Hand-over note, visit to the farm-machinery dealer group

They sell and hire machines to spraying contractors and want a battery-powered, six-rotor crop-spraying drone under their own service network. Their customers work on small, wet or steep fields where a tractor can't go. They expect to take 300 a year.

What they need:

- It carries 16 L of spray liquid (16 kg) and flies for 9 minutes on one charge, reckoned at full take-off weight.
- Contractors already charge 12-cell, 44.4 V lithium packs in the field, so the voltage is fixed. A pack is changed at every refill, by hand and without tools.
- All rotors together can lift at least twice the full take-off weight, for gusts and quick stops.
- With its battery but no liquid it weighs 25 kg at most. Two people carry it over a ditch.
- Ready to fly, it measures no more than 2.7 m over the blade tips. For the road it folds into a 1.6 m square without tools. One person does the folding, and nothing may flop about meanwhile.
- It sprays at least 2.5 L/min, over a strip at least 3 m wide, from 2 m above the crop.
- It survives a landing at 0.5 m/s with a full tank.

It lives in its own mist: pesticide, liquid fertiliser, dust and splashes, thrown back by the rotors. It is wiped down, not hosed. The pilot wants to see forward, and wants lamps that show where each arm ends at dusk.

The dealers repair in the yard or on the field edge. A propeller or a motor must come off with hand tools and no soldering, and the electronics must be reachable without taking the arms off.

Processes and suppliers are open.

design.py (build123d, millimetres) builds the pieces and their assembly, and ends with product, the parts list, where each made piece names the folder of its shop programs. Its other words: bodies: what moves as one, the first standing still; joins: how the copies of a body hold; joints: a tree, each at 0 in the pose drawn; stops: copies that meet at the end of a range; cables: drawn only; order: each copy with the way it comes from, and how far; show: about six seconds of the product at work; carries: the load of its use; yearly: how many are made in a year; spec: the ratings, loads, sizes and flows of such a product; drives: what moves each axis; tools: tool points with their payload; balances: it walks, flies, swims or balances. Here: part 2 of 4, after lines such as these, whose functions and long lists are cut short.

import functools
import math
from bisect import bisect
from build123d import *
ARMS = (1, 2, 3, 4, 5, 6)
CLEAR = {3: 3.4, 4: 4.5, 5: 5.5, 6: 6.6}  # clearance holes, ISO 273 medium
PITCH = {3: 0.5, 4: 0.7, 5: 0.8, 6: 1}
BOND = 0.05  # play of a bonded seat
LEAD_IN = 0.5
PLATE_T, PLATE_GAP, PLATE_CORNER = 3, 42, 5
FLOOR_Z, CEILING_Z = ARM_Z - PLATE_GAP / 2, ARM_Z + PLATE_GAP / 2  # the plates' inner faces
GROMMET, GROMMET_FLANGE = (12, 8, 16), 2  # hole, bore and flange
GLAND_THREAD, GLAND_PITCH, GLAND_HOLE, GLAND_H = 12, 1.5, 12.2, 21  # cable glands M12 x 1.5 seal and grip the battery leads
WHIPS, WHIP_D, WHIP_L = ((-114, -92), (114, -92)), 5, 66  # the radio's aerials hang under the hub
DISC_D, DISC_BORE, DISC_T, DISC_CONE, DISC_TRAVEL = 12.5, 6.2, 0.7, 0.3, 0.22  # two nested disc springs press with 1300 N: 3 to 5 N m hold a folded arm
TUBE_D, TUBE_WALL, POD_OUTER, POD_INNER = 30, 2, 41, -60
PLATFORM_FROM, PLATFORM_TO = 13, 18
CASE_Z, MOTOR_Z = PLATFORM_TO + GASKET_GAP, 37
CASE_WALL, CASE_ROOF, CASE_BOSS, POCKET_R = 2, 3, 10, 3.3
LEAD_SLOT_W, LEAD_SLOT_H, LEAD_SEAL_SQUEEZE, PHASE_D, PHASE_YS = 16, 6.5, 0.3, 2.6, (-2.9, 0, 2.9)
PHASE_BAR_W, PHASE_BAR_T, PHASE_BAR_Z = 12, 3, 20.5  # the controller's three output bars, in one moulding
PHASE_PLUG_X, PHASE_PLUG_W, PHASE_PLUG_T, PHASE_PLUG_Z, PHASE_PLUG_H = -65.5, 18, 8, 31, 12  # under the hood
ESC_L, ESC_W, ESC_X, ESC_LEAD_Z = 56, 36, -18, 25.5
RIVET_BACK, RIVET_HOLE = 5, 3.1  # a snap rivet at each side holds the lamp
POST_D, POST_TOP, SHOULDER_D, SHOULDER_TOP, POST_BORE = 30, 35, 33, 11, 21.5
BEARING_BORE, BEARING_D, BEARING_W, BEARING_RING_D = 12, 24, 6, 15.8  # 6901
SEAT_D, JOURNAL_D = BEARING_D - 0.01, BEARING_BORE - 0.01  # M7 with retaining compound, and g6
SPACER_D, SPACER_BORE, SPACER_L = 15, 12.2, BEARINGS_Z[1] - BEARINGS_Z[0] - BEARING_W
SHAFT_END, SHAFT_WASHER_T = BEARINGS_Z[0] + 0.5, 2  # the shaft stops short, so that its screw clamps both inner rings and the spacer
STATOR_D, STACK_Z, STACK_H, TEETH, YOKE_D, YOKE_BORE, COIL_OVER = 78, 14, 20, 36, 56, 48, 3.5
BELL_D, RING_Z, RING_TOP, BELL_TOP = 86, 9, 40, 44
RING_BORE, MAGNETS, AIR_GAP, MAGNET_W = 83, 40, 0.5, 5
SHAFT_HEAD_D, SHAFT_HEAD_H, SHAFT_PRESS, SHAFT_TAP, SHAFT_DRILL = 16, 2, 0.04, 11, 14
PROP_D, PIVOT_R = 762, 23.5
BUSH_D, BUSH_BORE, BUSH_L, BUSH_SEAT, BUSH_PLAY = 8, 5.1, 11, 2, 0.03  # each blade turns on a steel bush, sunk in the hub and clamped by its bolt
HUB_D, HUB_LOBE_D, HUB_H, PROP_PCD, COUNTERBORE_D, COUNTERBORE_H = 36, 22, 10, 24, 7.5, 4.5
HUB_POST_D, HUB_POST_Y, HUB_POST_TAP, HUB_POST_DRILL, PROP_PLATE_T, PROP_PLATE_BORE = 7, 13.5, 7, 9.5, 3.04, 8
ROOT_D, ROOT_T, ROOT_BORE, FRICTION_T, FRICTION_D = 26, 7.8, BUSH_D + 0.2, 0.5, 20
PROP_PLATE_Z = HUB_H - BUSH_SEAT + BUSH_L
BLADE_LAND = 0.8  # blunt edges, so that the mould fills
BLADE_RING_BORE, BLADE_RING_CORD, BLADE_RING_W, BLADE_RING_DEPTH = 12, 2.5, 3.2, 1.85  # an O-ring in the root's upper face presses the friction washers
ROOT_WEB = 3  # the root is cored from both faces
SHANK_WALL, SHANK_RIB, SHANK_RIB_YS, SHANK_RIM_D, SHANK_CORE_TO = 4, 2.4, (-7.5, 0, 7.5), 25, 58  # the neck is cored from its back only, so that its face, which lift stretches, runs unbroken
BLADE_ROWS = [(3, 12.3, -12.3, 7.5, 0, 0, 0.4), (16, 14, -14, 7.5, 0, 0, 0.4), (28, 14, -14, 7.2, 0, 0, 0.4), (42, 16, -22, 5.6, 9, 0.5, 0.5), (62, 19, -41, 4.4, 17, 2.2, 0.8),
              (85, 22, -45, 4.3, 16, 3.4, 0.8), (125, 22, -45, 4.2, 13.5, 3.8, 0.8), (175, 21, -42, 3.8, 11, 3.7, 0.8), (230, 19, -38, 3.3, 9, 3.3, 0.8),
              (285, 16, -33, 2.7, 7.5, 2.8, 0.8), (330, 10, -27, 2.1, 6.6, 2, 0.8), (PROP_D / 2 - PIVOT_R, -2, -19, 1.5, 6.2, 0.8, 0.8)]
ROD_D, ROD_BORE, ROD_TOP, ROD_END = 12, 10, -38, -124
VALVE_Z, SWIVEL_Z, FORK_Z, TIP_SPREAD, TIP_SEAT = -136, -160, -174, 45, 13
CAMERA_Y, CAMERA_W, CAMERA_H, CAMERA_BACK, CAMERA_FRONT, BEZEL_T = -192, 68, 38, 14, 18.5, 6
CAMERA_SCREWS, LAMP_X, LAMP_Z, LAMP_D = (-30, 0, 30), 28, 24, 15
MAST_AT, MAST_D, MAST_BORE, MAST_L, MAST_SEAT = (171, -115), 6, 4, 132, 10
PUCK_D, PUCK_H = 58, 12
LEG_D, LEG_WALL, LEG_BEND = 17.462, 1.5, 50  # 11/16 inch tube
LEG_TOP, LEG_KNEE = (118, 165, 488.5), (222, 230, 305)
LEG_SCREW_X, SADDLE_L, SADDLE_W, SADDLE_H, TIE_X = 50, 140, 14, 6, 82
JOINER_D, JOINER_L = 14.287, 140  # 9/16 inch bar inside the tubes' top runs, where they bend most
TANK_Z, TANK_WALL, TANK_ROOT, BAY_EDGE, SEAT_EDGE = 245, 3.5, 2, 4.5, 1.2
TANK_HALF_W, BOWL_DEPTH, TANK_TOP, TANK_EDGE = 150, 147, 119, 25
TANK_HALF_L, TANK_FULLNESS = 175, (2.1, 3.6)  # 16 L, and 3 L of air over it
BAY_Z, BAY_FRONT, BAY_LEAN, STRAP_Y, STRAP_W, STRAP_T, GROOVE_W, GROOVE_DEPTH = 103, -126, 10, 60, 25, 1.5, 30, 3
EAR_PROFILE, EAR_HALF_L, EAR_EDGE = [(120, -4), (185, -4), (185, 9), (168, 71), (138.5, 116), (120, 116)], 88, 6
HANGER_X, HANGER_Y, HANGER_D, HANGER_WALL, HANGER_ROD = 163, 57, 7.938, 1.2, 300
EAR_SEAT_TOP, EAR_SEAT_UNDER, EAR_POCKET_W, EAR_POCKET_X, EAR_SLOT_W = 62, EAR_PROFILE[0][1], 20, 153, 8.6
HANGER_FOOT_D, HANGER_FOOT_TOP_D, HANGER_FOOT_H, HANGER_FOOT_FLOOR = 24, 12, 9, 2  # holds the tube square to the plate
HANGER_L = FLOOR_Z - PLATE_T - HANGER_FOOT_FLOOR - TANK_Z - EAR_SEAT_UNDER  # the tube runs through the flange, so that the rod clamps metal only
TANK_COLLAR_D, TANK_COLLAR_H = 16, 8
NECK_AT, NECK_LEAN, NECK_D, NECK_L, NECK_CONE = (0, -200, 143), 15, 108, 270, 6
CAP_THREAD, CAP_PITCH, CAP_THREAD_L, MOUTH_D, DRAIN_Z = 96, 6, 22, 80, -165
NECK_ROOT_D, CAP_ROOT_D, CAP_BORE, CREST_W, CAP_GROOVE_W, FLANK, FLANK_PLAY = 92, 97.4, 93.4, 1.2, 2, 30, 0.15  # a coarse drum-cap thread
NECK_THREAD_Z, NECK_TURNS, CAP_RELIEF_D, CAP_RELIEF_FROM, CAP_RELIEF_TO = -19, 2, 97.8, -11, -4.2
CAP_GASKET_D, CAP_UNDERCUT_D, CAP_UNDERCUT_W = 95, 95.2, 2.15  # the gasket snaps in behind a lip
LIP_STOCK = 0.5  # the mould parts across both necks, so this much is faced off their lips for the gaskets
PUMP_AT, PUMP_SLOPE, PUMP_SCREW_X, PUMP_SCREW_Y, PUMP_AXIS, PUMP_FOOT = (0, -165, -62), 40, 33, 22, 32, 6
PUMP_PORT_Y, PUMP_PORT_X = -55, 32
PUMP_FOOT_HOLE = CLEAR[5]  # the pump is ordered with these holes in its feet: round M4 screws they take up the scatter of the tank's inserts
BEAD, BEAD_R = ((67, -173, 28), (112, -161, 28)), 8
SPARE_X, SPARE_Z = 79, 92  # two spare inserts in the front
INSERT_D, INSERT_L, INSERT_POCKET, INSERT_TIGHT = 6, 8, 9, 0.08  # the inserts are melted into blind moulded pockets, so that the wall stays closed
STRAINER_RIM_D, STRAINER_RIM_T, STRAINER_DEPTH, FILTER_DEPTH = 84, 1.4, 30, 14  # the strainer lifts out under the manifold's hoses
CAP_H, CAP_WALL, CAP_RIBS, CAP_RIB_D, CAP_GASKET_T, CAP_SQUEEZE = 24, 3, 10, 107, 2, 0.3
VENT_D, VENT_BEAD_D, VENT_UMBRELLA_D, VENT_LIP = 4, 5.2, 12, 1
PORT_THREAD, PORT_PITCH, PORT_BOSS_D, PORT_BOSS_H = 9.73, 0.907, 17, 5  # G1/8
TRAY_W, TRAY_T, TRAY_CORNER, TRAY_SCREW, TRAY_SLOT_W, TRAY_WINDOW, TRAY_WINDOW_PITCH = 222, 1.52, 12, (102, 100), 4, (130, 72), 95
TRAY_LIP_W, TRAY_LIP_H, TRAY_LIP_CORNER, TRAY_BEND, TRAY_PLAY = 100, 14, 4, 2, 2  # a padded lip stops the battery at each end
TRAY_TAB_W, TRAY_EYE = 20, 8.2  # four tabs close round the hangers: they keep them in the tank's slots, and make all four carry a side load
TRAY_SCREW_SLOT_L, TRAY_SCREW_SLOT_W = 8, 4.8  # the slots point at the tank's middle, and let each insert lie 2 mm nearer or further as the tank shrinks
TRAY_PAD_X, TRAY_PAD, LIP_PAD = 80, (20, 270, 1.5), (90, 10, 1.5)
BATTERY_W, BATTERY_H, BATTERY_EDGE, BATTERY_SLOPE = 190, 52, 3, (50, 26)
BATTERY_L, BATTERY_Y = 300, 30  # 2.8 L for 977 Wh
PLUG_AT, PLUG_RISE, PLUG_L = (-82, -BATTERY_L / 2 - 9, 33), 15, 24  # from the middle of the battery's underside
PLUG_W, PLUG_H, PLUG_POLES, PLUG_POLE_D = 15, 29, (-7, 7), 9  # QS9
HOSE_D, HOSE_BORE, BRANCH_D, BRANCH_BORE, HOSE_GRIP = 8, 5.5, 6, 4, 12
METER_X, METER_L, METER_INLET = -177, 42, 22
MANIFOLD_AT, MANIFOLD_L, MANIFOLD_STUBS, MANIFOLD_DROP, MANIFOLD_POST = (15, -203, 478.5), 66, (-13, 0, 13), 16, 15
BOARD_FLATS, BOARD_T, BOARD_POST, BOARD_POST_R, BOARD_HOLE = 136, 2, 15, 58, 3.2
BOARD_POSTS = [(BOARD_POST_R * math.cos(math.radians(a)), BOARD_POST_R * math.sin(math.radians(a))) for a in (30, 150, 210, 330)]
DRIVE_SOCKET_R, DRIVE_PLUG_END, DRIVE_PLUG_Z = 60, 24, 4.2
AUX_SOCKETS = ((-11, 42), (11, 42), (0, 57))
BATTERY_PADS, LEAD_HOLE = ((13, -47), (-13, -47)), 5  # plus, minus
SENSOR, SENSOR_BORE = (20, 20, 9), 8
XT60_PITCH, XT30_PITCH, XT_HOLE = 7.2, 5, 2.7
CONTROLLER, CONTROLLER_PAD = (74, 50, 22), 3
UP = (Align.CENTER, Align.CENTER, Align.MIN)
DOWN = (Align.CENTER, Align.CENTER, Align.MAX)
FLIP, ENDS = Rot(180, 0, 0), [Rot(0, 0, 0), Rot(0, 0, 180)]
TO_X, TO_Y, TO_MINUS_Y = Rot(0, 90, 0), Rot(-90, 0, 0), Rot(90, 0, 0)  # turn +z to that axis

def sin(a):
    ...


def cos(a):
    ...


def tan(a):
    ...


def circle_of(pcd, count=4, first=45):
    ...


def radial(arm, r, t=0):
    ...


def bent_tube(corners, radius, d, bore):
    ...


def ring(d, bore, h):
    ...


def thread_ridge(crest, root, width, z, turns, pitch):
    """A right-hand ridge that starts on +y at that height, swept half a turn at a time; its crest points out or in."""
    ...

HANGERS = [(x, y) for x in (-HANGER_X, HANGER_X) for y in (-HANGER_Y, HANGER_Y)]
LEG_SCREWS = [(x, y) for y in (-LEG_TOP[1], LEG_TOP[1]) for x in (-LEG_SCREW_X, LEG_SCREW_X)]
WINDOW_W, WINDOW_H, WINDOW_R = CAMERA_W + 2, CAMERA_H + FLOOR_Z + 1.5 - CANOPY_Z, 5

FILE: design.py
def make_motor_shaft():
    end, r, seat, core = SHAFT_END, JOURNAL_D / 2, (BEARING_BORE + SHAFT_PRESS) / 2, (5 - PITCH[5]) / 2
    with BuildPart() as shaft:
        with BuildSketch(Plane.XZ):
            Polygon((2.5, end), (r - LEAD_IN, end), (r, end + LEAD_IN), (r, POST_TOP), (seat, POST_TOP + LEAD_IN), (seat, BELL_TOP), (SHAFT_HEAD_D / 2, BELL_TOP),
                    (SHAFT_HEAD_D / 2, BELL_TOP + SHAFT_HEAD_H - LEAD_IN), (SHAFT_HEAD_D / 2 - LEAD_IN, BELL_TOP + SHAFT_HEAD_H), (0, BELL_TOP + SHAFT_HEAD_H),
                    (0, end + SHAFT_DRILL + core / tan(59)), (core, end + SHAFT_DRILL), (core, end + SHAFT_TAP), (2.5, end + SHAFT_TAP), align=None)
        revolve(axis=Axis.Z)
    return shaft.part


def make_bearing_spacer():
    return ring(SPACER_D, SPACER_BORE, SPACER_L)


def stator_teeth():
    with BuildSketch() as teeth:
        Circle(STATOR_D / 2)
        Circle(STATOR_D / 2 - 1.2, mode=Mode.SUBTRACT)
        with PolarLocations(STATOR_D / 2, TEETH, start_angle=180 / TEETH):
            Rectangle(4, 1.4, mode=Mode.SUBTRACT)
        with PolarLocations((STATOR_D + YOKE_D) / 4 - 0.5, TEETH):
            Rectangle((STATOR_D - YOKE_D) / 2, 2.2)
    return teeth.sketch


def make_stator_stack():
    with BuildPart() as stack:
        with BuildSketch(Plane.XY.offset(STACK_Z)):
            Circle(YOKE_D / 2)
            Circle(YOKE_BORE / 2, mode=Mode.SUBTRACT)
            add(stator_teeth())
            with PolarLocations(POST_D / 2, 6):
                Rectangle((YOKE_BORE - POST_D) / 2 + 1, 3, align=(Align.MIN, Align.CENTER))
        extrude(amount=STACK_H)
        with Locations((0, 0, SHOULDER_TOP)):
            Cylinder(POST_D / 2 + 2, STACK_Z + STACK_H - SHOULDER_TOP, align=UP)
            Cylinder((POST_D + BOND) / 2, POST_TOP, align=UP, mode=Mode.SUBTRACT)
    return stack.part


def make_stator_windings():
    with BuildPart() as coils:
        with BuildSketch(Plane.XY.offset(STACK_Z - COIL_OVER)):
            Circle(STATOR_D / 2 - 1.8)
            Circle(YOKE_D / 2 + 0.2, mode=Mode.SUBTRACT)
            with PolarLocations(YOKE_D / 2 + 1.2, TEETH, start_angle=180 / TEETH):
                Rectangle(STATOR_D / 4, 0.8, align=(Align.MIN, Align.CENTER), mode=Mode.SUBTRACT)
        extrude(amount=STACK_H + 2 * COIL_OVER)
        with BuildSketch(Plane.XY.offset(STACK_Z)):
            with PolarLocations((STATOR_D + YOKE_D) / 4, TEETH):
                Rectangle(STATOR_D / 4, 2.3)
        extrude(amount=STACK_H, mode=Mode.SUBTRACT)
    return coils.part


def make_magnet_ring():
    with BuildPart() as rotor:
        with Locations((0, 0, RING_Z)):
            add(ring(BELL_D, RING_BORE, RING_TOP - RING_Z))
        with BuildSketch(Plane.XY.offset(STACK_Z)):
            with PolarLocations(STATOR_D / 2 + AIR_GAP, MAGNETS):
                Rectangle((RING_BORE - STATOR_D) / 2, MAGNET_W, align=(Align.MIN, Align.CENTER))
        extrude(amount=STACK_H)
    return rotor.part


# ======== Propeller

def prop_outline():
    with BuildSketch() as outline:
        Circle(HUB_D / 2)
        SlotCenterToCenter(2 * PIVOT_R, HUB_LOBE_D)
        fillet(outline.vertices().filter_by(lambda v: abs(v.X) < HUB_D / 2 and abs(v.Y) > 1), 6)
    return outline.sketch


HUB_POSTS, PIVOTS = ((0, -HUB_POST_Y), (0, HUB_POST_Y)), ((PIVOT_R, 0), (-PIVOT_R, 0))


def make_prop_hub():
    with BuildPart() as hub:
        extrude(prop_outline(), amount=HUB_H)
        with Locations(*HUB_POSTS):  # they carry the top plate, and stop the folding blades
            Cylinder(HUB_POST_D / 2, PROP_PLATE_Z, align=UP)
        with Locations(*[(x, y, PROP_PLATE_Z) for x, y in HUB_POSTS]):
            Cylinder(1.5, HUB_POST_TAP, align=DOWN, mode=Mode.SUBTRACT)  # M3
            Cylinder((3 - PITCH[3]) / 2, HUB_POST_DRILL, align=DOWN, mode=Mode.SUBTRACT)
        with Locations(*[(x, y, HUB_H) for x, y in circle_of(PROP_PCD)]):
            Cylinder(CLEAR[4] / 2, HUB_H, align=DOWN, mode=Mode.SUBTRACT)
            Cylinder(COUNTERBORE_D / 2, COUNTERBORE_H, align=DOWN, mode=Mode.SUBTRACT)
        with Locations(*PIVOTS):
            Cylinder(2.5, HUB_H, align=UP, mode=Mode.SUBTRACT)  # M5
        with Locations(*[(x, y, HUB_H) for x, y in PIVOTS]):
            Cylinder(BUSH_D / 2, BUSH_SEAT, align=DOWN, mode=Mode.SUBTRACT)
        Cylinder(SHAFT_HEAD_D / 2 + BOND, SHAFT_HEAD_H + 0.3, align=UP, mode=Mode.SUBTRACT)  # centres on the shaft's head
    return hub.part


def make_prop_plate():
    with BuildPart() as plate:
        with BuildSketch():
            add(prop_outline())
            Circle(PROP_PLATE_BORE / 2, mode=Mode.SUBTRACT)
            with Locations(*circle_of(PROP_PCD)):  # the hub screws pass, so that the propeller comes off whole
                Circle(COUNTERBORE_D / 2, mode=Mode.SUBTRACT)
            with Locations(*PIVOTS):
                Circle(BUSH_BORE / 2, mode=Mode.SUBTRACT)
            with Locations(*HUB_POSTS):
                Circle(CLEAR[3] / 2, mode=Mode.SUBTRACT)
        extrude(amount=PROP_PLATE_T)
    return plate.part


def make_blade_bush():
    return ring(BUSH_D - BUSH_PLAY, BUSH_BORE, BUSH_L)


def blade_stations(count=30):
    """The blade's rows at even steps, on curves that never overshoot them."""
    xs = [r[0] for r in BLADE_ROWS]
    rates = [[(v - u) / (b[0] - a[0]) for u, v in zip(a, b)] for a, b in zip(BLADE_ROWS, BLADE_ROWS[1:])]
    slopes = [rates[0], *([2 * p * q / (p + q) if p * q > 0 else 0 for p, q in zip(a, b)] for a, b in zip(rates, rates[1:])), rates[-1]]
    for i in range(count):
        x = xs[0] + (xs[-1] - xs[0]) * i / (count - 1)
        k = min(bisect(xs, x), len(xs) - 1) - 1
        h = xs[k + 1] - xs[k]
        t = (x - xs[k]) / h
        yield [(1 + 2 * t) * (1 - t) ** 2 * a + t * (1 - t) ** 2 * h * p + t * t * (3 - 2 * t) * b + t * t * (t - 1) * h * q
               for a, b, p, q in zip(BLADE_ROWS[k], BLADE_ROWS[k + 1], slopes[k], slopes[k + 1])]


def blade_line(side, x, lead, trail, thick, angle, camber, taper):
    """Across a section: its back (side 1) or its face (-1)."""
    peak = math.log(0.5) / math.log(0.5 - 0.04 * camber)  # the thickest line moves back as the section leaves the root
    steps = [(1 - cos(22.5 * k)) / 2 for k in range(9)]
    return [Vector(x, y := lead + (trail - lead) * s, y * tan(angle) + 4 * camber * s * (1 - s)
                   + side * (BLADE_LAND + (thick - BLADE_LAND) * max(sin(180 * s ** (1 / peak)), 0) ** taper) / 2) for s in steps]


def airfoil(*row):
    back, face = blade_line(1, *row), blade_line(-1, *row)
    return Wire([Edge.make_spline(back, parameters=list(range(9))), Edge.make_line(back[-1], face[-1]),
                 Edge.make_spline(face[::-1], parameters=list(range(9))), Edge.make_line(face[0], back[0])])


BLADE_RING_FLOOR = ROOT_T / 2 - BLADE_RING_DEPTH


def shank_cores(body):
    """What lies more than a wall above the neck's face, but for the ribs and the root's rim."""
    with BuildPart() as cores:
        with BuildSketch(Plane.XY.offset(ROOT_T)):
            Rectangle(SHANK_CORE_TO, 2 * SHANK_CORE_TO, align=(Align.MIN, Align.CENTER))
        extrude(amount=-3 * ROOT_T, taper=2)
        add(Pos(0, 0, SHANK_WALL) * body, mode=Mode.INTERSECT)
        Cone(SHANK_RIM_D / 2 + 0.2, SHANK_RIM_D / 2 - 0.2, 2 * ROOT_T, mode=Mode.SUBTRACT)
        with BuildSketch(Plane.YZ):
            with Locations(*[(y, 0) for y in SHANK_RIB_YS]):
                Trapezoid(SHANK_RIB + 3 * ROOT_T * tan(1), 3 * ROOT_T, 89)
        extrude(amount=2 * SHANK_CORE_TO, mode=Mode.SUBTRACT)
    return cores.part


@functools.cache
def make_blade_ccw():
    body = Solid.make_loft([airfoil(*row) for row in blade_stations()])
    cores = shank_cores(body)
    with BuildPart() as blade:
        add(body)
        add(cores, mode=Mode.SUBTRACT)
        Cone(ROOT_D / 2, ROOT_D / 2 - 0.1, ROOT_T / 2, align=UP)
        Cone(ROOT_D / 2 - 0.1, ROOT_D / 2, ROOT_T / 2, align=DOWN)
        Cylinder(ROOT_BORE / 2, ROOT_T, mode=Mode.SUBTRACT)
        with Locations(Pos(0, 0, BLADE_RING_FLOOR), Pos(0, 0, BLADE_RING_FLOOR - ROOT_WEB) * FLIP):
            add(ring(BLADE_RING_BORE + 2 * BLADE_RING_W, BLADE_RING_BORE, ROOT_T), mode=Mode.SUBTRACT)
    return blade.part


def make_blade_cw():
    with BuildPart() as blade:
        add(mirror(make_blade_ccw(), Plane.XZ, mode=Mode.PRIVATE))
    return blade.part


# ======== Legs

def leg_corners():
    """The right frame's centre line, from the middle of the front saddle round the skid to the middle of the rear one."""
    (tx, ty, tz), (kx, ky, kz) = LEG_TOP, LEG_KNEE
    half = [(0, -ty, tz), (tx, -ty, tz), (kx, -ky, kz), (kx, -ky, LEG_D / 2)]
    return half + [(x, -y, z) for x, y, z in reversed(half)]


def make_leg_frame():
    with BuildPart() as frame:
        add(bent_tube(leg_corners(), LEG_BEND, LEG_D, LEG_D - 2 * LEG_WALL))
        with Locations(*[(x, y, LEG_TOP[2]) for x, y in LEG_SCREWS[1::2]]):
            Cylinder(CLEAR[5] / 2, LEG_D, align=UP, mode=Mode.SUBTRACT)
    return frame.part


def make_leg_joiner():
    with BuildPart() as joiner:
        Cylinder(JOINER_D / 2, JOINER_L, rotation=(0, 90, 0))
        chamfer(joiner.edges().filter_by(GeomType.CIRCLE), 1)
        with Locations((-LEG_SCREW_X, 0), (LEG_SCREW_X, 0)):
            Cylinder(2.5, LEG_D, mode=Mode.SUBTRACT)  # M5
    return joiner.part


SADDLE_AXIS = FLOOR_Z - PLATE_T - LEG_TOP[2]  # from the saddle's back to the tube's axis


def make_leg_saddle():
    with BuildPart() as saddle:
        Box(SADDLE_L, SADDLE_W, SADDLE_H, align=UP)
        with Locations(Pos(0, 0, SADDLE_AXIS) * TO_X):
            Cylinder(LEG_D / 2, SADDLE_L, mode=Mode.SUBTRACT)
        with Locations((-LEG_SCREW_X, 0), (LEG_SCREW_X, 0)):
            Cylinder(CLEAR[5] / 2, SADDLE_H, align=UP, mode=Mode.SUBTRACT)
    return saddle.part


def make_hanger_tube():
    return ring(HANGER_D, HANGER_D - 2 * HANGER_WALL, HANGER_L)


def make_hanger_foot():
    """z from its face on the plate."""
    seat = (HANGER_D + BOND) / 2
    with BuildPart() as foot:
        with BuildSketch(Plane.XZ):
            Polygon((CLEAR[5] / 2, 0), (HANGER_FOOT_D / 2, 0), (HANGER_FOOT_D / 2, HANGER_FOOT_FLOOR), (HANGER_FOOT_TOP_D / 2, HANGER_FOOT_H), (seat + LEAD_IN, HANGER_FOOT_H),
                    (seat, HANGER_FOOT_H - LEAD_IN), (seat, HANGER_FOOT_FLOOR), (CLEAR[5] / 2, HANGER_FOOT_FLOOR), align=None)
        revolve(axis=Axis.Z)
    return foot.part


# ======== Tank

NECK = Pos(NECK_AT) * Rot(NECK_LEAN, 0, 0)  # the filler's lip
DRAIN = Pos(0, 0, DRAIN_Z) * FLIP  # the outlet's lip
PAD = Pos(PUMP_AT) * Rot(180 - PUMP_SLOPE, 0, 0)  # the pump's pad: y runs up the slope, z out of the tank
PUMP_SCREWS = [(x, y) for x in (-PUMP_SCREW_X, PUMP_SCREW_X) for y in (-PUMP_SCREW_Y, PUMP_SCREW_Y)]
TRAY_SCREWS = [(u * TRAY_SCREW[0], v * TRAY_SCREW[1]) for u in (-1, 1) for v in (-1, 1)]
SPARE_Y = -TANK_HALF_L * (1 - (SPARE_X / TANK_HALF_W) ** TANK_FULLNESS[1]) ** (1 / TANK_FULLNESS[1])
SPARE_TURN = math.degrees(math.atan((SPARE_X / -SPARE_Y) ** (TANK_FULLNESS[1] - 1) * (TANK_HALF_L / TANK_HALF_W) ** TANK_FULLNESS[1]))
SPARES = [Pos(s * SPARE_X, SPARE_Y, SPARE_Z) * Rot(0, 0, s * SPARE_TURN) * TO_MINUS_Y for s in (-1, 1)]
INSERTS = [PAD * Pos(x, y) for x, y in PUMP_SCREWS] + [Pos(x, y, BAY_Z) for x, y in TRAY_SCREWS] + SPARES


def tank_section(z, a, b, n, count=72):
    turns = [25 + 360 * k / count for k in range(count)]
    points = [Vector(a * cos(t), b * sin(t), 0) * (abs(cos(t)) ** n + abs(sin(t)) ** n) ** (-1 / n) + Vector(0, 0, z) for t in turns]
    return Wire([Edge.make_spline(points, periodic=True, parameters=list(range(count + 1)))])


def tank_belly(inset):
    """The bowl, and the fuller body above it, in one loft."""
    a, b, low, high = TANK_HALF_W - inset, TANK_HALF_L - inset, *TANK_FULLNESS
    bowl = [(-(BOWL_DEPTH - inset) * cos(t), a * sin(t), b * sin(t), low + (high - low) * sin((t - 12) * 90 / 78) ** 2) for t in range(12, 91, 6)]
    straight = [((TANK_TOP - TANK_EDGE) * k / 7, a, b, high) for k in range(1, 8)]
    r = TANK_EDGE - inset
    edge = [(TANK_TOP - TANK_EDGE + r * sin(t), a - r + r * cos(t), b - r + r * cos(t), high) for t in (22, 44, 64, 82)]
    return Solid.make_loft([tank_section(*row) for row in bowl + straight + edge])


def lip_wall(inset):
    return max(inset - LIP_STOCK, 0)


def tank_column(inset):
    """The filler's neck, and the round column that leads down from it."""
    with BuildPart() as column:
        with BuildSketch(Plane(NECK * TO_MINUS_Y)) as half:
            thread, neck, step = NECK_ROOT_D / 2 - inset, NECK_D / 2 - inset, CAP_THREAD_L + inset * tan(22.5)
            Polygon((0, -lip_wall(inset)), (thread, -lip_wall(inset)), (thread, -step), (neck, -step - NECK_CONE), (neck, -NECK_L), (0, -NECK_L), align=None)
            if inset:
                fillet(half.vertices().group_by(Axis.Y)[-1].sort_by(Axis.X)[-1], TANK_ROOT)
        revolve(axis=Axis(NECK))
    return column.part


def tank_ear(inset):
    with BuildPart() as ear:
        with BuildSketch(Plane.XZ):
            Polygon(*EAR_PROFILE, align=None)
            if inset:
                offset(amount=-inset, kind=Kind.INTERSECTION)
        extrude(amount=EAR_HALF_L - inset, both=True)
        fillet(ear.edges(), EAR_EDGE - inset)
        with Locations((0, -HANGER_Y), (0, HANGER_Y)):
            add(hanger_room(inset), mode=Mode.SUBTRACT)
        fillet(creases(ear.part, -TANK_EDGE, BAY_Z, False), SEAT_EDGE)
    return ear.part


def capsule(r, length):
    with BuildPart() as rod:
        with BuildSketch(Plane.XZ) as half:
            with Locations((0, length / 2)):
                SlotCenterToCenter(length, 2 * r, rotation=90)
            Rectangle(2 * r, 4 * length, align=(Align.MAX, Align.CENTER), mode=Mode.SUBTRACT)
        revolve(half.sketch, axis=Axis.Z)
    return rod.part


def hanger_room(inset):
    """The slot that a hanger's rod lies in, and the pocket for its upper washer."""
    with BuildPart() as room:
        with Locations((EAR_POCKET_X - inset, 0, EAR_SEAT_TOP - inset)):
            Box(TANK_TOP, EAR_POCKET_W + 2 * inset, TANK_TOP, align=(Align.MIN, Align.CENTER, Align.MIN))
        fillet(room.edges(), TANK_ROOT + inset)
        with BuildSketch(Plane.XY.offset(EAR_SEAT_TOP)):
            with Locations((HANGER_X - EAR_SLOT_W / 2 - inset, 0)):
                SlotOverall(TANK_TOP / 2, EAR_SLOT_W + 2 * inset, align=(Align.MIN, Align.CENTER))
        extrude(amount=-TANK_TOP)
    return room.part


def insert_pocket(wall=0):
    """An insert's round-ended pocket, or with wall what builds up over it; z from the tank's outside."""
    with BuildPart() as pocket:
        with Locations(Pos(0, 0, 1) * FLIP):
            add(capsule(INSERT_D / 2 + wall, INSERT_POCKET + 1))
    return pocket.part


def creases(part, low, high, hollow):
    """The sharp inside corners (hollow) or outside edges whose middles lie between two heights."""
    borders = [(face, set(face.edges())) for face in part.faces()]

    def is_one(edge):
        middle = edge @ 0.5
        a, *_, b = [face.normal_at(middle) for face, border in borders if edge in border] * 2
        return a.get_angle(b) > 12 and part.is_inside(middle + (a - b).normalized() * 0.3) == hollow

    return part.edges().filter_by(lambda e: low < (e @ 0.5).Z < high).filter_by(is_one)


def tank_trunk(inset):
    """Belly and column, blended, and cut off by the pump's pad."""
    trunk = split(tank_belly(inset) + tank_column(inset), Plane(PAD).offset(-inset), Keep.BOTTOM)
    return trunk.fillet(TANK_ROOT + inset, creases(trunk, -BOWL_DEPTH, TANK_TOP + 0.5, True))


@functools.cache
def tank_body(inset):
    """The tank as a solid: its outside, or with inset the room for the liquid."""
    ridge = thread_ridge(CAP_THREAD / 2, NECK_ROOT_D / 2 - 0.5, CREST_W, NECK_THREAD_Z, NECK_TURNS, CAP_PITCH)
    trunk, ear, hollow = tank_trunk(inset), tank_ear(inset), TANK_ROOT + inset
    with BuildPart() as body:
        add(trunk)
        with Locations((0, 0, DRAIN_Z + lip_wall(inset))):
            Cylinder(NECK_ROOT_D / 2 - inset, 2 * CAP_THREAD_L, align=UP)
        fillet(body.edges(Select.NEW), hollow)
        if inset:
            fillet(body.edges().sort_by(Axis.Z)[0], TANK_ROOT)
        add([end * ear for end in ENDS])
        with BuildSketch(Plane.YZ) as bay:  # the battery's bay
            Polygon((BAY_FRONT, BAY_Z), (2 * TANK_HALF_L, BAY_Z), (2 * TANK_HALF_L, 2 * TANK_TOP), (BAY_FRONT - (2 * TANK_TOP - BAY_Z) * tan(BAY_LEAN), 2 * TANK_TOP), align=None)
            fillet(bay.vertices(), TANK_ROOT)
            if inset:
                offset(amount=inset)
        extrude(amount=2 * TANK_HALF_W, both=True, mode=Mode.SUBTRACT)
        fillet(creases(body.part, -TANK_EDGE, BAY_Z, True), hollow)
        if not inset:
            fillet(creases(body.part, BAY_Z - 1, TANK_TOP + 1, False).filter_by(lambda e: e.geom_type != GeomType.CIRCLE or e.radius < EAR_EDGE + 1), BAY_EDGE)
        with BuildSketch(Plane.YZ):  # a groove for each strap
            with Locations((-STRAP_Y, BAY_Z - GROOVE_DEPTH - inset), (STRAP_Y, BAY_Z - GROOVE_DEPTH - inset)):
                RectangleRounded(GROOVE_W + 2 * inset, GROOVE_W, hollow + 1, align=(Align.CENTER, Align.MIN))
        extrude(amount=2 * TANK_HALF_W, both=True, mode=Mode.SUBTRACT)
        for s in (-1, 1):
            a, b = (Vector(s * x, y, z) for x, y, z in BEAD)
            with Locations(Plane(origin=a, z_dir=b - a)):
                add(capsule(BEAD_R + inset, (b - a).length + 20), mode=Mode.SUBTRACT)
        if not inset:
            add([lip * piece for lip in (NECK, DRAIN) for piece in ridge])
    return body.part


def make_tank():
    outside, room, boss, pocket = tank_body(0), tank_body(TANK_WALL), insert_pocket(TANK_WALL), insert_pocket()
    with BuildPart() as hollow:
        add(room)
        with Locations(*INSERTS):
            add(boss, mode=Mode.SUBTRACT)
    with BuildPart() as tank:
        add(outside)
        add(hollow.part, mode=Mode.SUBTRACT)
        with Locations(NECK, DRAIN):
            Cylinder(MOUTH_D / 2, 3 * TANK_WALL, mode=Mode.SUBTRACT)
        with Locations(*INSERTS):
            add(pocket, mode=Mode.SUBTRACT)
    return tank.part


CAP_SKIRT = CAP_H - CAP_WALL
CAP_SEAT = CAP_GASKET_T - CAP_SQUEEZE  # from the neck's lip to the cap's ceiling
CAP_THREAD_PLAY = CAP_GROOVE_W - CREST_W + (CAP_ROOT_D - CAP_THREAD) * tan(FLANK)
CAP_THREAD_Z = NECK_THREAD_Z - CAP_SEAT + CAP_THREAD_PLAY / 2 - FLANK_PLAY - CAP_PITCH  # where the groove begins, outside the cap's mouth
CAP_CHAMFER = (CAP_RELIEF_D - CAP_BORE) / 2 * tan(FLANK)


def cap_outside():
    """A cap as a solid; z from its ceiling."""
    with BuildPart() as cap:
        with BuildSketch(Plane.XY.offset(-CAP_SKIRT)):
            Circle(CAP_THREAD / 2 + CAP_WALL + 0.3)
            with PolarLocations(CAP_RIB_D / 2 - 2.5, CAP_RIBS):
                Circle(2.5)
        with BuildSketch(Plane.XY.offset(CAP_WALL - 2)):
            Circle(CAP_THREAD / 2 + CAP_WALL)
            with PolarLocations(CAP_RIB_D / 2 - 3, CAP_RIBS):
                Circle(2.3)
        loft(ruled=True)
        with Locations((0, 0, CAP_WALL - 2)):
            Cone(CAP_THREAD / 2 + CAP_WALL - 0.2, CAP_THREAD / 2 + CAP_WALL - 2, 2, align=UP)
    return cap.part


def cap_inside():
    """Bore, thread, its relief, and the undercut for the gasket. The thread is chamfered to its root at both ends, so that it leaves no feather edge."""
    groove = thread_ridge(CAP_ROOT_D / 2, CAP_BORE / 2 - 0.5, CAP_GROOVE_W, CAP_THREAD_Z, 3, CAP_PITCH)
    with BuildPart() as room:
        Cylinder(CAP_BORE / 2, CAP_H, align=DOWN)
        Cylinder(CAP_UNDERCUT_D / 2, CAP_UNDERCUT_W, align=DOWN)
        with Locations((0, 0, CAP_RELIEF_TO)):
            Cylinder(CAP_RELIEF_D / 2, CAP_RELIEF_TO - CAP_RELIEF_FROM, align=DOWN)
        with Locations(Pos(0, 0, -CAP_SKIRT), Pos(0, 0, CAP_RELIEF_FROM) * FLIP):
            Cone(CAP_RELIEF_D / 2, CAP_BORE / 2, CAP_CHAMFER, align=UP)
        add(groove)
    return room.part


def make_filler_cap():
    room = cap_inside()
    with BuildPart() as cap:
        add(cap_outside())
        add(room, mode=Mode.SUBTRACT)
        Cylinder(VENT_D / 2, CAP_WALL, align=UP, mode=Mode.SUBTRACT)  # for the vent valve
    return cap.part


def make_vent_valve():
    """Lets air in as the tank empties and out as it warms, and keeps the liquid in."""
    with BuildPart() as valve:
        with BuildSketch(Plane.XZ):
            stem, top = VENT_D / 2, CAP_WALL + VENT_LIP
            Polygon((0.2, -2 * VENT_LIP), (stem, -2 * VENT_LIP), (VENT_UMBRELLA_D / 2, -0.4), (VENT_UMBRELLA_D / 2, 0), (stem, 0), (stem, CAP_WALL), (VENT_BEAD_D / 2, CAP_WALL),
                    (stem - 0.2, top), (0.8, top), (0.8, 0), align=None)
        revolve(axis=Axis.Z)
    return valve.part


def port_boss():
    with BuildPart() as boss:
        with Locations((0, 0, CAP_WALL)):
            Cone(PORT_BOSS_D / 2, PORT_BOSS_D / 2 - 0.2, PORT_BOSS_H, align=UP)
    return boss.part


def make_drain_cap():
    room = cap_inside()
    with BuildPart() as cap:
        add(cap_outside())
        add(port_boss())
        add(room, mode=Mode.SUBTRACT)
        Cylinder(PORT_THREAD / 2, CAP_H, align=UP, mode=Mode.SUBTRACT)  # G1/8
    return cap.part


def make_cap_gasket():
    return ring(CAP_GASKET_D, STRAINER_RIM_D + 1, CAP_GASKET_T)


STRAP_SLOTS = [(u * (BATTERY_W + TRAY_SLOT_W) / 2, v * STRAP_Y) for u in (-1, 1) for v in (-1, 1)]

TRAY_FLAT_L = BATTERY_L + 2 * (TRAY_PLAY - TRAY_BEND)  # between the bends


def tray_plan():
    """What stays flat."""
    with BuildSketch() as plan:
        with Locations((0, BATTERY_Y)):
            RectangleRounded(TRAY_W, TRAY_FLAT_L - 4 * TRAY_BEND, TRAY_CORNER)
            Rectangle(TRAY_LIP_W, TRAY_FLAT_L)
        with Locations((0, -HANGER_Y), (0, HANGER_Y)):
            SlotCenterToCenter(2 * HANGER_X, TRAY_TAB_W)
        fillet(plan.vertices().filter_by(lambda v: abs(abs(v.X) - TRAY_W / 2) < 0.01 and abs(v.Y) < HANGER_Y + TRAY_TAB_W), TRAY_CORNER)
        with Locations((0, BATTERY_Y)):
            with GridLocations(0, TRAY_WINDOW_PITCH, 1, 3):
                RectangleRounded(*TRAY_WINDOW, TRAY_CORNER, mode=Mode.SUBTRACT)
        with Locations(*STRAP_SLOTS):
            SlotCenterToCenter(STRAP_W + 1, TRAY_SLOT_W, rotation=90, mode=Mode.SUBTRACT)
        with Locations(*[Pos(x, y) * Rot(0, 0, math.degrees(math.atan2(y, x))) for x, y in TRAY_SCREWS]):
            SlotOverall(TRAY_SCREW_SLOT_L, TRAY_SCREW_SLOT_W, mode=Mode.SUBTRACT)
        with Locations(*HANGERS):
            Circle(TRAY_EYE / 2, mode=Mode.SUBTRACT)
    return plan.sketch


def tray_lip():
    """The bend starts at y = 0."""
    r = TRAY_BEND + TRAY_T
    with BuildPart() as lip:
        with BuildSketch(Plane.YZ):
            with Locations((0, r)):
                Circle(r)
                Circle(TRAY_BEND, mode=Mode.SUBTRACT)
            Rectangle(r, r, align=(Align.MIN, Align.MIN), mode=Mode.INTERSECT)
            with Locations((TRAY_BEND, r)):
                Rectangle(TRAY_T, TRAY_LIP_H - r, align=(Align.MIN, Align.MIN))
        extrude(amount=TRAY_LIP_W / 2, both=True)
        fillet(lip.edges().filter_by(Axis.Y).group_by(Axis.Z)[-1], TRAY_LIP_CORNER)
    return lip.part


def make_battery_tray():
    plan, lip = tray_plan(), tray_lip()
    with BuildPart() as tray:
        extrude(plan, amount=TRAY_T)
        with Locations(*[Pos(0, BATTERY_Y, 0) * end * Pos(0, TRAY_FLAT_L / 2, 0) for end in ENDS]):
            add(lip)
    return tray.part


def make_distribution_board():
    with BuildPart() as board:
        with BuildSketch():
            RegularPolygon(BOARD_FLATS / 2, 12, major_radius=False, rotation=15)
            with Locations(*BOARD_POSTS):
                Circle(BOARD_HOLE / 2, mode=Mode.SUBTRACT)
            with Locations(*BATTERY_PADS):
                Circle(LEAD_HOLE / 2, mode=Mode.SUBTRACT)
            with Locations(*[radial(k, DRIVE_SOCKET_R, s * XT60_PITCH / 2) for k in ARMS for s in (-1, 1)], *[(x + s * XT30_PITCH / 2, y) for x, y in AUX_SOCKETS for s in (-1, 1)]):
                Circle(XT_HOLE / 2, mode=Mode.SUBTRACT)
        extrude(amount=BOARD_T)
    return board.part


# ======== Bought: fasteners

def screw(d, length, head_d, head_h, key, button=False):
    with BuildPart() as part:
        with BuildSketch(Plane.XZ):
            crown = [(head_d / 2, 0.15 * head_h), (0.42 * head_d, 0.55 * head_h), (0.22 * head_d, head_h)] if button else [(head_d / 2, 0.9 * head_h), (0.45 * head_d, head_h)]
            Polygon((0, -length), (0.38 * d, -length), (d / 2, 0.12 * d - length), (d / 2, 0), (head_d / 2, 0), *crown, (0, head_h), align=None)
        revolve(axis=Axis.Z)
        with BuildSketch(Plane.XY.offset(head_h)):
            RegularPolygon(key / 2, 6, major_radius=False)
        extrude(amount=-0.55 * head_h, mode=Mode.SUBTRACT)
    return part.part


def cap_screw(d, length):
    """ISO 4762."""
    return screw(d, length, *{3: (5.5, 3, 2.5), 4: (7, 4, 3), 5: (8.5, 5, 4)}[d])


def button_screw(d, length):
    """ISO 7380."""
    return screw(d, length, *{3: (5.7, 1.65, 2), 4: (7.6, 2.2, 2.5), 5: (9.5, 2.75, 3)}[d], button=True)


def make_fold_spring():
    """Disc spring DIN 2093 A 12.5, unloaded."""
    with BuildPart() as disc:
        with BuildSketch(Plane.XZ):
            Polygon((DISC_D / 2, 0), (DISC_D / 2, DISC_T), (DISC_BORE / 2, DISC_T + DISC_CONE), (DISC_BORE / 2, DISC_CONE), align=None)
        revolve(axis=Axis.Z)
    return disc.part


def make_whip_nut():
    """ISO 4035 M6."""
    with BuildPart() as nut:
        with BuildSketch():
            RegularPolygon(5, 6, major_radius=False)
            Circle(3, mode=Mode.SUBTRACT)
        extrude(amount=3)
    return nut.part


def make_lock_nut():
    """ISO 7040 M5."""
    with BuildPart() as nut:
        with BuildSketch():
            RegularPolygon(4, 6, major_radius=False)
        extrude(amount=4.7)
        Cylinder(3.7, 6.2, align=UP)
        Cylinder(2.5, 6.2, align=UP, mode=Mode.SUBTRACT)
    return nut.part


def standoff(length, stud=0):
    """M3, 5.5 across flats; a stud points down."""
    with BuildPart() as post:
        with BuildSketch():
            RegularPolygon(2.75, 6, major_radius=False, rotation=30)
        extrude(amount=length)
        with Locations((0, 0, length)):
            Cylinder(1.5, length - stud, align=DOWN, mode=Mode.SUBTRACT)
        if stud:
            Cylinder(1.5, stud, align=DOWN)
    return post.part


def make_hanger_rod():
    with BuildPart() as rod:
        Cylinder(2.5, HANGER_ROD, align=DOWN)
    return rod.part


def grommet(hole, bore, flange):
    with BuildPart() as part:
        with Locations((0, 0, GROMMET_FLANGE / 2), (0, 0, -PLATE_T - GROMMET_FLANGE / 2)):
            Cylinder(flange / 2, GROMMET_FLANGE)
        fillet(part.edges().filter_by(GeomType.CIRCLE), 0.4 * GROMMET_FLANGE)
        Cylinder(hole / 2, PLATE_T, align=DOWN)
        Cylinder(bore / 2, hole, mode=Mode.SUBTRACT)
        fillet(part.edges(Select.LAST).filter_by(GeomType.CIRCLE), 0.2 * GROMMET_FLANGE)
    return part.part


def make_lead_gland():
    """Sealing ring, body and dome nut, drawn tight on a lead; z from the plate's outer face."""
    with BuildPart() as gland:
        with BuildSketch(Plane.XZ):
            Polygon((3.9, -7), (5.3, -7), (GLAND_THREAD / 2, -6.3), (GLAND_THREAD / 2, 0), (7.5, 0), (7.5, 1), (6.2, 1), (6.2, 6), (7.2, 6), (7.2, 17), (4.7, GLAND_H),
                    (3.2, GLAND_H), (3.2, 5), (3.9, 5), align=None)
        revolve(axis=Axis.Z)
        for z, h in ((1, 4), (6, 7.5)):
            with BuildSketch(Plane.XY.offset(z)):
                RegularPolygon(7.5, 6, major_radius=False)
                Circle(5, mode=Mode.SUBTRACT)
            extrude(amount=h)
    return gland.part


def make_gland_nut():
    with BuildPart() as nut:
        with BuildSketch():
            RegularPolygon(9, 6, major_radius=False)
            Circle(GLAND_THREAD / 2, mode=Mode.SUBTRACT)
        extrude(amount=5)
    return nut.part


def o_ring(bore, cord):
    with BuildPart() as part:
        Torus((bore + cord) / 2, cord / 2)
    return part.part


def make_tank_collar():
    """DIN 705 A8; its set screw lies along +x."""
    with BuildPart() as collar:
        add(ring(TANK_COLLAR_D, 8, TANK_COLLAR_H))
        with Locations(Pos(0, 0, TANK_COLLAR_H / 2) * TO_X):
            Cylinder(2, TANK_COLLAR_D, align=UP, mode=Mode.SUBTRACT)
    return collar.part


def make_collar_screw():
    """ISO 4026 M4 x 4."""
    with BuildPart() as part:
        Cylinder(2, 4, align=DOWN)
        chamfer(part.edges().sort_by(Axis.Z)[0], 0.6)
        with BuildSketch():
            RegularPolygon(1, 6, major_radius=False)
        extrude(amount=-1.5, mode=Mode.SUBTRACT)
    return part.part


def make_lamp_rivet():
    with BuildPart() as rivet:
        with BuildSketch(Plane.XZ):
            grip = 2 * TUBE_WALL + 0.1
            Polygon((0, 1.2), (2, 1.2), (3.1, 0.4), (3.1, 0), (1.5, 0), (1.5, -grip), (1.9, -grip), (1.1, -grip - 2), (0, -grip - 2), align=None)
        revolve(axis=Axis.Z)
        with Locations((0, 0, -0.5)):
            Box(1, 2 * RIVET_HOLE, 2 * grip, align=DOWN, mode=Mode.SUBTRACT)
    return rivet.part


def make_leg_tie():
    with BuildPart() as tie:
        with BuildSketch(Plane.YZ):
            Circle(LEG_D / 2 + 1.2)
            with Locations((0, -LEG_D / 2)):
                Rectangle(6, 5, align=(Align.CENTER, Align.MAX))
            Circle(LEG_D / 2, mode=Mode.SUBTRACT)
        extrude(amount=1.8, both=True)
    return tie.part


def make_tank_insert():
    """As set: its two opposed knurls, 6.4 across, have sunk into the pocket's wall and aren't drawn"""
    with BuildPart() as insert:
        Cylinder((INSERT_D + INSERT_TIGHT) / 2, INSERT_L, align=DOWN)
        chamfer(insert.edges().sort_by(Axis.Z)[0], LEAD_IN)
        Cylinder(2, INSERT_L, align=DOWN, mode=Mode.SUBTRACT)
    return insert.part


def rubber_strip(size):
    with BuildPart() as strip:
        Box(*size, align=UP)
    return strip.part


def battery_section(under):
    """Across the pack, reaching that far below it; the wrap slopes over the leads at the left."""
    with BuildSketch(Plane.XZ) as section:
        Polygon((-BATTERY_W / 2, -under), (BATTERY_W / 2, -under), (BATTERY_W / 2, BATTERY_H), (BATTERY_SLOPE[0] - BATTERY_W / 2, BATTERY_H),
                (-BATTERY_W / 2, BATTERY_H - BATTERY_SLOPE[1]), align=None)
    return section.sketch


def make_battery_strap():
    inside = battery_section(TRAY_T + TRAY_PAD[2])
    loop = offset(inside, STRAP_T) - inside
    with BuildPart() as strap:
        extrude(loop, amount=STRAP_W / 2, both=True)
    return strap.part


# ======== Bought: electrics

def case_block(length, width, height, edge=2):
    with BuildPart() as block:
        Box(length, width, height, align=UP)
        fillet(block.edges().filter_by(Axis.Z), 2 * edge)
        chamfer(block.edges().group_by(Axis.Z)[-1], edge / 2)
    return block.part


PLUG = Pos(PLUG_AT) * Rot(0, -PLUG_RISE, 0)  # the battery socket's face; the plug leaves along x


def make_battery():
    with BuildPart() as battery:
        extrude(battery_section(0), amount=BATTERY_L / 2, both=True)
        fillet(battery.edges(), BATTERY_EDGE)
        with Locations(PLUG):
            Box(PLUG_L, PLUG_W + 3, PLUG_H, align=(Align.MAX, Align.CENTER, Align.CENTER))
            with Locations((-6, 10, -4)):
                Box(10, 12, 12)
            with Locations(*[Pos(0, 0, z) * TO_X for z in PLUG_POLES]):
                Cylinder(PLUG_POLE_D / 2, 12, align=DOWN, mode=Mode.SUBTRACT)
    return battery.part


def make_battery_plug():
    with BuildPart() as plug:
        Box(PLUG_L, PLUG_W, PLUG_H, align=(Align.MIN, Align.CENTER, Align.CENTER))
        fillet(plug.edges().filter_by(Axis.X), 6)
        with Locations(*[Pos(0, 0, z) * TO_X for z in PLUG_POLES]):
            Cylinder(PLUG_POLE_D / 2, 11, align=DOWN)
    return plug.part


PHASE_POLES, PHASE_POLE_D, PHASE_POLE_L = ((0, -5), (0, 0), (0, 5)), 3.5, 7


def phase_outline():
    """Of the three-pole plug and its socket: one end is round and one square, so that it fits one way only."""
    with BuildSketch() as outline:
        Rectangle(PHASE_PLUG_T, PHASE_PLUG_W)
        fillet(outline.vertices().group_by(Axis.Y)[-1], 0.45 * PHASE_PLUG_T)
        fillet(outline.vertices().group_by(Axis.Y)[0], 1.5)
    return outline.sketch


def make_motor_controller():
    """Heat spreader, board, twelve transistors, the processor, two capacitors, the leads' terminals, and the output bars with their socket."""
    socket, bar, top = PHASE_PLUG_X - ESC_X, PHASE_BAR_Z - PLATFORM_TO, PHASE_PLUG_Z - PLATFORM_TO
    with BuildPart() as esc:
        Box(ESC_L, ESC_W, 2, align=UP)
        with Locations((0, 0, 2)):
            with GridLocations(8, 12, 6, 2):
                Box(6, 9, 1.5, align=UP)
        with Locations((0, 0, 3.5)):
            Box(ESC_L, ESC_W, 1.6, align=UP)
        with Locations((12, 0, 5.1)):
            Box(10, 10, 1.5, align=UP)
        with Locations(*[Pos(-10, y, 9) * TO_X for y in (-6, 6)]):
            Cylinder(4, 20)
        with Locations((ESC_L / 2 - 3, 0, 5.1)):
            Box(6, 20, 2 * (ESC_LEAD_Z - PLATFORM_TO - 5), align=UP)
        with Locations((socket, 0, bar)):
            Box(3 - socket - ESC_L / 2, PHASE_BAR_W, PHASE_BAR_T, align=(Align.MIN, Align.CENTER, Align.MIN))
        extrude(Pos(socket, 0, bar) * phase_outline(), amount=top - bar)
        with Locations(*[(socket, y, top) for _, y in PHASE_POLES]):
            Cylinder(PHASE_POLE_D / 2, PHASE_POLE_L + 0.5, align=DOWN, mode=Mode.SUBTRACT)
    return esc.part


def make_lead_seal():
    """The rubber collar on the controller's output bars; the case's slot and the gasket squeeze it."""
    with BuildPart() as seal:
        Box(1.5 * CASE_WALL, LEAD_SLOT_W + 2 * LEAD_SEAL_SQUEEZE, LEAD_SLOT_H + LEAD_SEAL_SQUEEZE, align=(Align.MIN, Align.CENTER, Align.MIN))
        with Locations((0, 0, PHASE_BAR_Z - CASE_Z)):
            Box(4 * CASE_WALL, PHASE_BAR_W, PHASE_BAR_T, align=UP, mode=Mode.SUBTRACT)
    return seal.part


def make_phase_plug():
    """On the motor's three tails, which leave it toward +x."""
    with BuildPart() as plug:
        extrude(phase_outline(), amount=PHASE_PLUG_H)
        with Locations(*PHASE_POLES):
            Cylinder(PHASE_POLE_D / 2, PHASE_POLE_L, align=DOWN)
    return plug.part


def make_current_sensor():
    with BuildPart() as sensor:
        add(case_block(*SENSOR))
        Cylinder(SENSOR_BORE / 2, SENSOR[2], align=UP, mode=Mode.SUBTRACT)
    return sensor.part


def make_tip_led():
    with BuildPart() as led:
        Cylinder(TUBE_D / 2 - TUBE_WALL - 0.5, 1.6, align=DOWN)
        Cylinder(4, 2, align=UP)
        with Locations((0, 0, 2)):
            Sphere(1.9)
    return led.part


def make_flight_controller():
    with BuildPart() as unit:
        add(case_block(*CONTROLLER))
        with Locations((CONTROLLER[0] / 2 - 7, 0, CONTROLLER[2])):  # the row of throttle sockets
            with GridLocations(1, 5, 1, 8):
                Box(8, 3, 6, align=DOWN, mode=Mode.SUBTRACT)
    return unit.part


def make_controller_pad():
    with BuildPart() as pad:
        Box(CONTROLLER[0] - 8, CONTROLLER[1] - 8, CONTROLLER_PAD, align=UP)
    return pad.part


def make_drive_socket():
    """XT60PW-F; x runs outward from its pins."""
    with BuildPart() as socket:
        with Locations((-2, 0, 0)):
            Box(10, 15.5, 2 * DRIVE_PLUG_Z, align=(Align.MIN, Align.CENTER, Align.MIN))
        with Locations((8, 0, DRIVE_PLUG_Z)):
            Box(7.4, 13.6, 6.4, align=(Align.MIN, Align.CENTER, Align.CENTER))
        chamfer(socket.edges().filter_by(Axis.X).filter_by(lambda e: e.center().X > 8 and e.center().Y > 0), 2)
    return socket.part


def make_drive_plug():
    with BuildPart() as plug:
        with Locations((8, 0, 0)):
            Box(DRIVE_PLUG_END - 8, 15.5, 2 * DRIVE_PLUG_Z, align=(Align.MIN, Align.CENTER, Align.MIN))
        add(make_drive_socket(), mode=Mode.SUBTRACT)
    return plug.part


def make_aux_socket():
    """XT30U-F."""
    with BuildPart() as socket:
        Box(10.2, 5.2, 10, align=UP)
        chamfer(socket.edges().filter_by(Axis.Z).group_by(Axis.X)[-1], 1.5)
        with Locations((-2.5, 0, 10), (2.5, 0, 10)):
            Cylinder(1, 6, align=DOWN, mode=Mode.SUBTRACT)
    return socket.part


def make_aux_plug():
    with BuildPart() as plug:
        Box(10.2, 5.2, 8, align=UP)
        chamfer(plug.edges().filter_by(Axis.Z).group_by(Axis.X)[-1], 1.5)
        with Locations((-2.5, 0, 0), (2.5, 0, 0)):
            Cylinder(1, 5, align=DOWN)
    return plug.part


BEZEL = Plane.XZ.offset(CAMERA_FRONT + BEZEL_T)
CAMERA_EYE_D = 14


def make_camera():
    with BuildPart() as camera:
        with BuildSketch(Plane.XZ.offset(-CAMERA_BACK)) as back:
            Rectangle(CAMERA_W, CAMERA_H, align=(Align.CENTER, Align.MIN))
            fillet(back.vertices().group_by(Axis.Y)[-1], WINDOW_R + 1)
        extrude(amount=CAMERA_BACK + CAMERA_FRONT)
        with BuildSketch(Plane.XZ.offset(CAMERA_FRONT)) as face:
            Polygon((-35, 0), (35, 0), (36, 12), (42, 24), (37, 39), (0, 45), (-37, 39), (-42, 24), (-36, 12), align=None)
            fillet(face.vertices().filter_by(lambda v: v.Y > 1), 9)
        extrude(amount=BEZEL_T)
        with BuildSketch(BEZEL):
            with Locations((-LAMP_X, LAMP_Z), (LAMP_X, LAMP_Z)):
                Circle(LAMP_D / 2)
            with Locations((0, LAMP_Z - 4)):
                Circle(CAMERA_EYE_D / 2)
        extrude(amount=-3, mode=Mode.SUBTRACT)
        with Locations(*[(x, 0) for x in CAMERA_SCREWS]):
            Cylinder(1.5, 7, align=UP, mode=Mode.SUBTRACT)
    return camera.part


def bullseye(d):
    with BuildPart() as glass:
        Cylinder(d / 2, 4, align=UP)
        fillet(glass.edges().group_by(Axis.Z)[-1], 1)
    return glass.part


def make_antenna():
    with BuildPart() as puck:
        Cylinder(PUCK_D / 2, PUCK_H, align=UP)
        fillet(puck.edges().filter_by(GeomType.CIRCLE), 4.5)
        Cone(MAST_D / 2 + 1.5, MAST_D / 2 + 4, MAST_SEAT - 2, align=DOWN)
        with Locations((0, 0, 2)):
            Cylinder(MAST_D / 2 + BOND, MAST_SEAT, align=DOWN, mode=Mode.SUBTRACT)
    return puck.part


def make_whip():
    """A sleeve dipole on an M6 panel stud; z from the plate's underside."""
    with BuildPart() as whip:
        Cylinder(WHIP_D / 2, WHIP_L, align=DOWN)
        fillet(whip.edges().sort_by(Axis.Z)[0], 2)
        Cylinder(4.5, 5, align=DOWN)
        Cylinder(3, PLATE_T + 5, align=UP)
    return whip.part


# ======== Bought: spray system

PUMP_SHAFT = Pos(0, 0, PUMP_AXIS) * TO_Y  # z runs from the head to the motor's end
PUMP_END = 32


def make_pump_case():
    with BuildPart() as pump:
        with BuildSketch(Plane(PUMP_SHAFT * TO_MINUS_Y)):  # motor can, crank case, valve head, pressure switch
            Polygon((0, PUMP_END), (22, PUMP_END), (24, PUMP_END - 2), (24, -20), (26, -20), (26, -42), (19, -44), (19, -68), (14, -69), (14, -76), (0, -76), align=None)
        revolve(axis=Axis(PUMP_SHAFT))
        with Locations(*[(s * PUMP_SCREW_X, 0, 0) for s in (-1, 1)]):  # feet
            add(case_block(14, 2 * PUMP_SCREW_Y + 16, PUMP_FOOT))
        with Locations((0, 0, 2)):
            Box(2 * PUMP_SCREW_X - 11, 30, PUMP_AXIS - 16, align=UP)
        with Locations(*[PUMP_SHAFT * Pos(s * 25, 0, -42) for s in (-1, 1)]):  # tie bolts
            Cylinder(3, PUMP_END + 42, align=UP)
        with Locations(Pos(0, PUMP_PORT_Y, PUMP_AXIS) * TO_X):  # ports
            Cylinder(6, 2 * PUMP_PORT_X)
            Cylinder(HOSE_BORE / 2, 2 * PUMP_PORT_X, mode=Mode.SUBTRACT)
        with Locations(*[Pos(s * PUMP_PORT_X, PUMP_PORT_Y, PUMP_AXIS) * Rot(0, 90 * s, 0) for s in (-1, 1)]):
            Cylinder(HOSE_D / 2, HOSE_GRIP, align=DOWN, mode=Mode.SUBTRACT)
        with BuildSketch(Plane(PUMP_SHAFT * TO_MINUS_Y)):  # rooms for armature and eccentric, and the pumping chamber beyond the diaphragm
            Polygon((0, 29), (3.03, 29), (3.03, 25), (18.5, 25), (18.5, -16), (3.03, -16), (3.03, -22), (16, -22), (16, -40), (0, -40), align=None)
            with Locations((0, PUMP_PORT_Y)):
                Rectangle(14, 12, align=(Align.MIN, Align.CENTER))
        revolve(axis=Axis(PUMP_SHAFT), mode=Mode.SUBTRACT)
        with Locations(*PUMP_SCREWS):
            Cylinder(PUMP_FOOT_HOLE / 2, PUMP_FOOT, align=UP, mode=Mode.SUBTRACT)
    return pump.part


def make_pump_rotor():
    with BuildPart() as rotor:
        with Locations((0, 0, -36)):
            Cylinder(3, 64.9, align=UP)
        with Locations((0, 0, -15.9)):
            Cylinder(18, 40.8, align=UP)
        with Locations((2, 0, -36)):  # the eccentric's bearing
            Cylinder(11, 8, align=UP)
    return rotor.part


def make_outlet_elbow():
    """G1/8 to an 8 mm push-in socket, which opens toward +x."""
    with BuildPart() as elbow:
        with BuildSketch():
            RegularPolygon(6.5, 6, major_radius=False)
        extrude(amount=5)
        Cylinder(PORT_THREAD / 2, 6, align=DOWN)
        Cylinder(6, 11, align=UP)
        with Locations(Pos(-6.5, 0, 12) * TO_X):
            Cylinder(6.5, 27, align=UP)
            with Locations((0, 0, 3)):
                Cylinder(HOSE_BORE / 2, 24, align=UP, mode=Mode.SUBTRACT)
            with Locations((0, 0, 27)):
                Cylinder(HOSE_D / 2, HOSE_GRIP, align=DOWN, mode=Mode.SUBTRACT)
        with Locations((0, 0, -6)):
            Cylinder(2.5, 18, align=UP, mode=Mode.SUBTRACT)
    return elbow.part


def inline(length, d, waist, hose):
    """A straight push-in body along z, about its middle."""
    with BuildPart() as body:
        with BuildSketch(Plane.XZ):
            half = [(hose / 2 - 1.2, length / 2 - HOSE_GRIP), (hose / 2, length / 2 - HOSE_GRIP), (hose / 2, length / 2), (d / 2 - 1, length / 2), (d / 2 - 1, length / 2 - 2),
                    (d / 2, length / 2 - 2), (d / 2, 4), (waist / 2, 2)]
            Polygon(*half, *[(r, -z) for r, z in reversed(half)], align=None)
        revolve(axis=Axis.Z)
    return body.part


def make_flow_meter():
    """The liquid comes in from +y and leaves toward +x."""
    with BuildPart() as meter:
        with Locations(Pos(-10, 0, 0) * TO_X):
            Cylinder(10, 24, align=UP)
            Cylinder(7.5, METER_L + 10, align=UP)
        with Locations(TO_Y):
            Cylinder(6.5, METER_INLET, align=UP)
            Cylinder(HOSE_BORE / 2, METER_INLET, align=UP, mode=Mode.SUBTRACT)
        with Locations(Pos(-4, 0, 0) * TO_X):
            Cylinder(HOSE_BORE / 2 + 0.3, METER_L + 4, align=UP, mode=Mode.SUBTRACT)
        with Locations(Pos(0, METER_INLET, 0) * TO_Y, Pos(METER_L, 0, 0) * TO_X):
            Cylinder(HOSE_D / 2, HOSE_GRIP, align=DOWN, mode=Mode.SUBTRACT)
    return meter.part


MANIFOLD_LUGS = [(x - MANIFOLD_AT[0], CAMERA_Y - MANIFOLD_AT[1]) for x in CAMERA_SCREWS[1:]]
MANIFOLD_TOP = FLOOR_Z - PLATE_T - MANIFOLD_POST - MANIFOLD_AT[2]


def make_manifold():
    """The inlet is at +x; one outlet is at -x, three point down."""
    with BuildPart() as manifold:
        with Locations(TO_X):
            Cylinder(7, MANIFOLD_L - 6)
            Cylinder(5.5, MANIFOLD_L)
        with Locations(*[(x, 0) for x in MANIFOLD_STUBS]):
            Cylinder(6, MANIFOLD_DROP - 2, align=DOWN)
            Cylinder(4.5, MANIFOLD_DROP, align=DOWN)
        with BuildSketch(Plane.XY.offset(MANIFOLD_TOP)):
            for x, y in MANIFOLD_LUGS:
                with Locations((x, y / 2)):
                    SlotCenterToCenter(y, 8, rotation=90)
                with Locations((x, y)):
                    Circle(CLEAR[3] / 2, mode=Mode.SUBTRACT)
        extrude(amount=-3)
        with Locations(TO_X):
            Cylinder(2.5, MANIFOLD_L, mode=Mode.SUBTRACT)
        with Locations(Pos(MANIFOLD_L / 2, 0, 0) * TO_X):
            Cylinder(HOSE_D / 2, HOSE_GRIP, align=DOWN, mode=Mode.SUBTRACT)
        with Locations(*[(x, 0) for x in MANIFOLD_STUBS]):
            Cylinder(BRANCH_BORE / 2, MANIFOLD_DROP, align=DOWN, mode=Mode.SUBTRACT)
        with Locations(Pos(-MANIFOLD_L / 2, 0, 0) * Rot(0, -90, 0), *[Pos(x, 0, -MANIFOLD_DROP) * FLIP for x in MANIFOLD_STUBS]):
            Cylinder(BRANCH_D / 2, 8, align=DOWN, mode=Mode.SUBTRACT)
    return manifold.part


TIPS = [Pos(0, 0, FORK_Z) * Rot(180 + s * TIP_SPREAD, 0, 0) * Pos(0, 0, TIP_SEAT) for s in (-1, 1)]
NOZZLE_CLAMP, NOZZLE_LUG, NOZZLE_LUG_W = 14, (10.5, 0, ROD_END + 9.5), 10
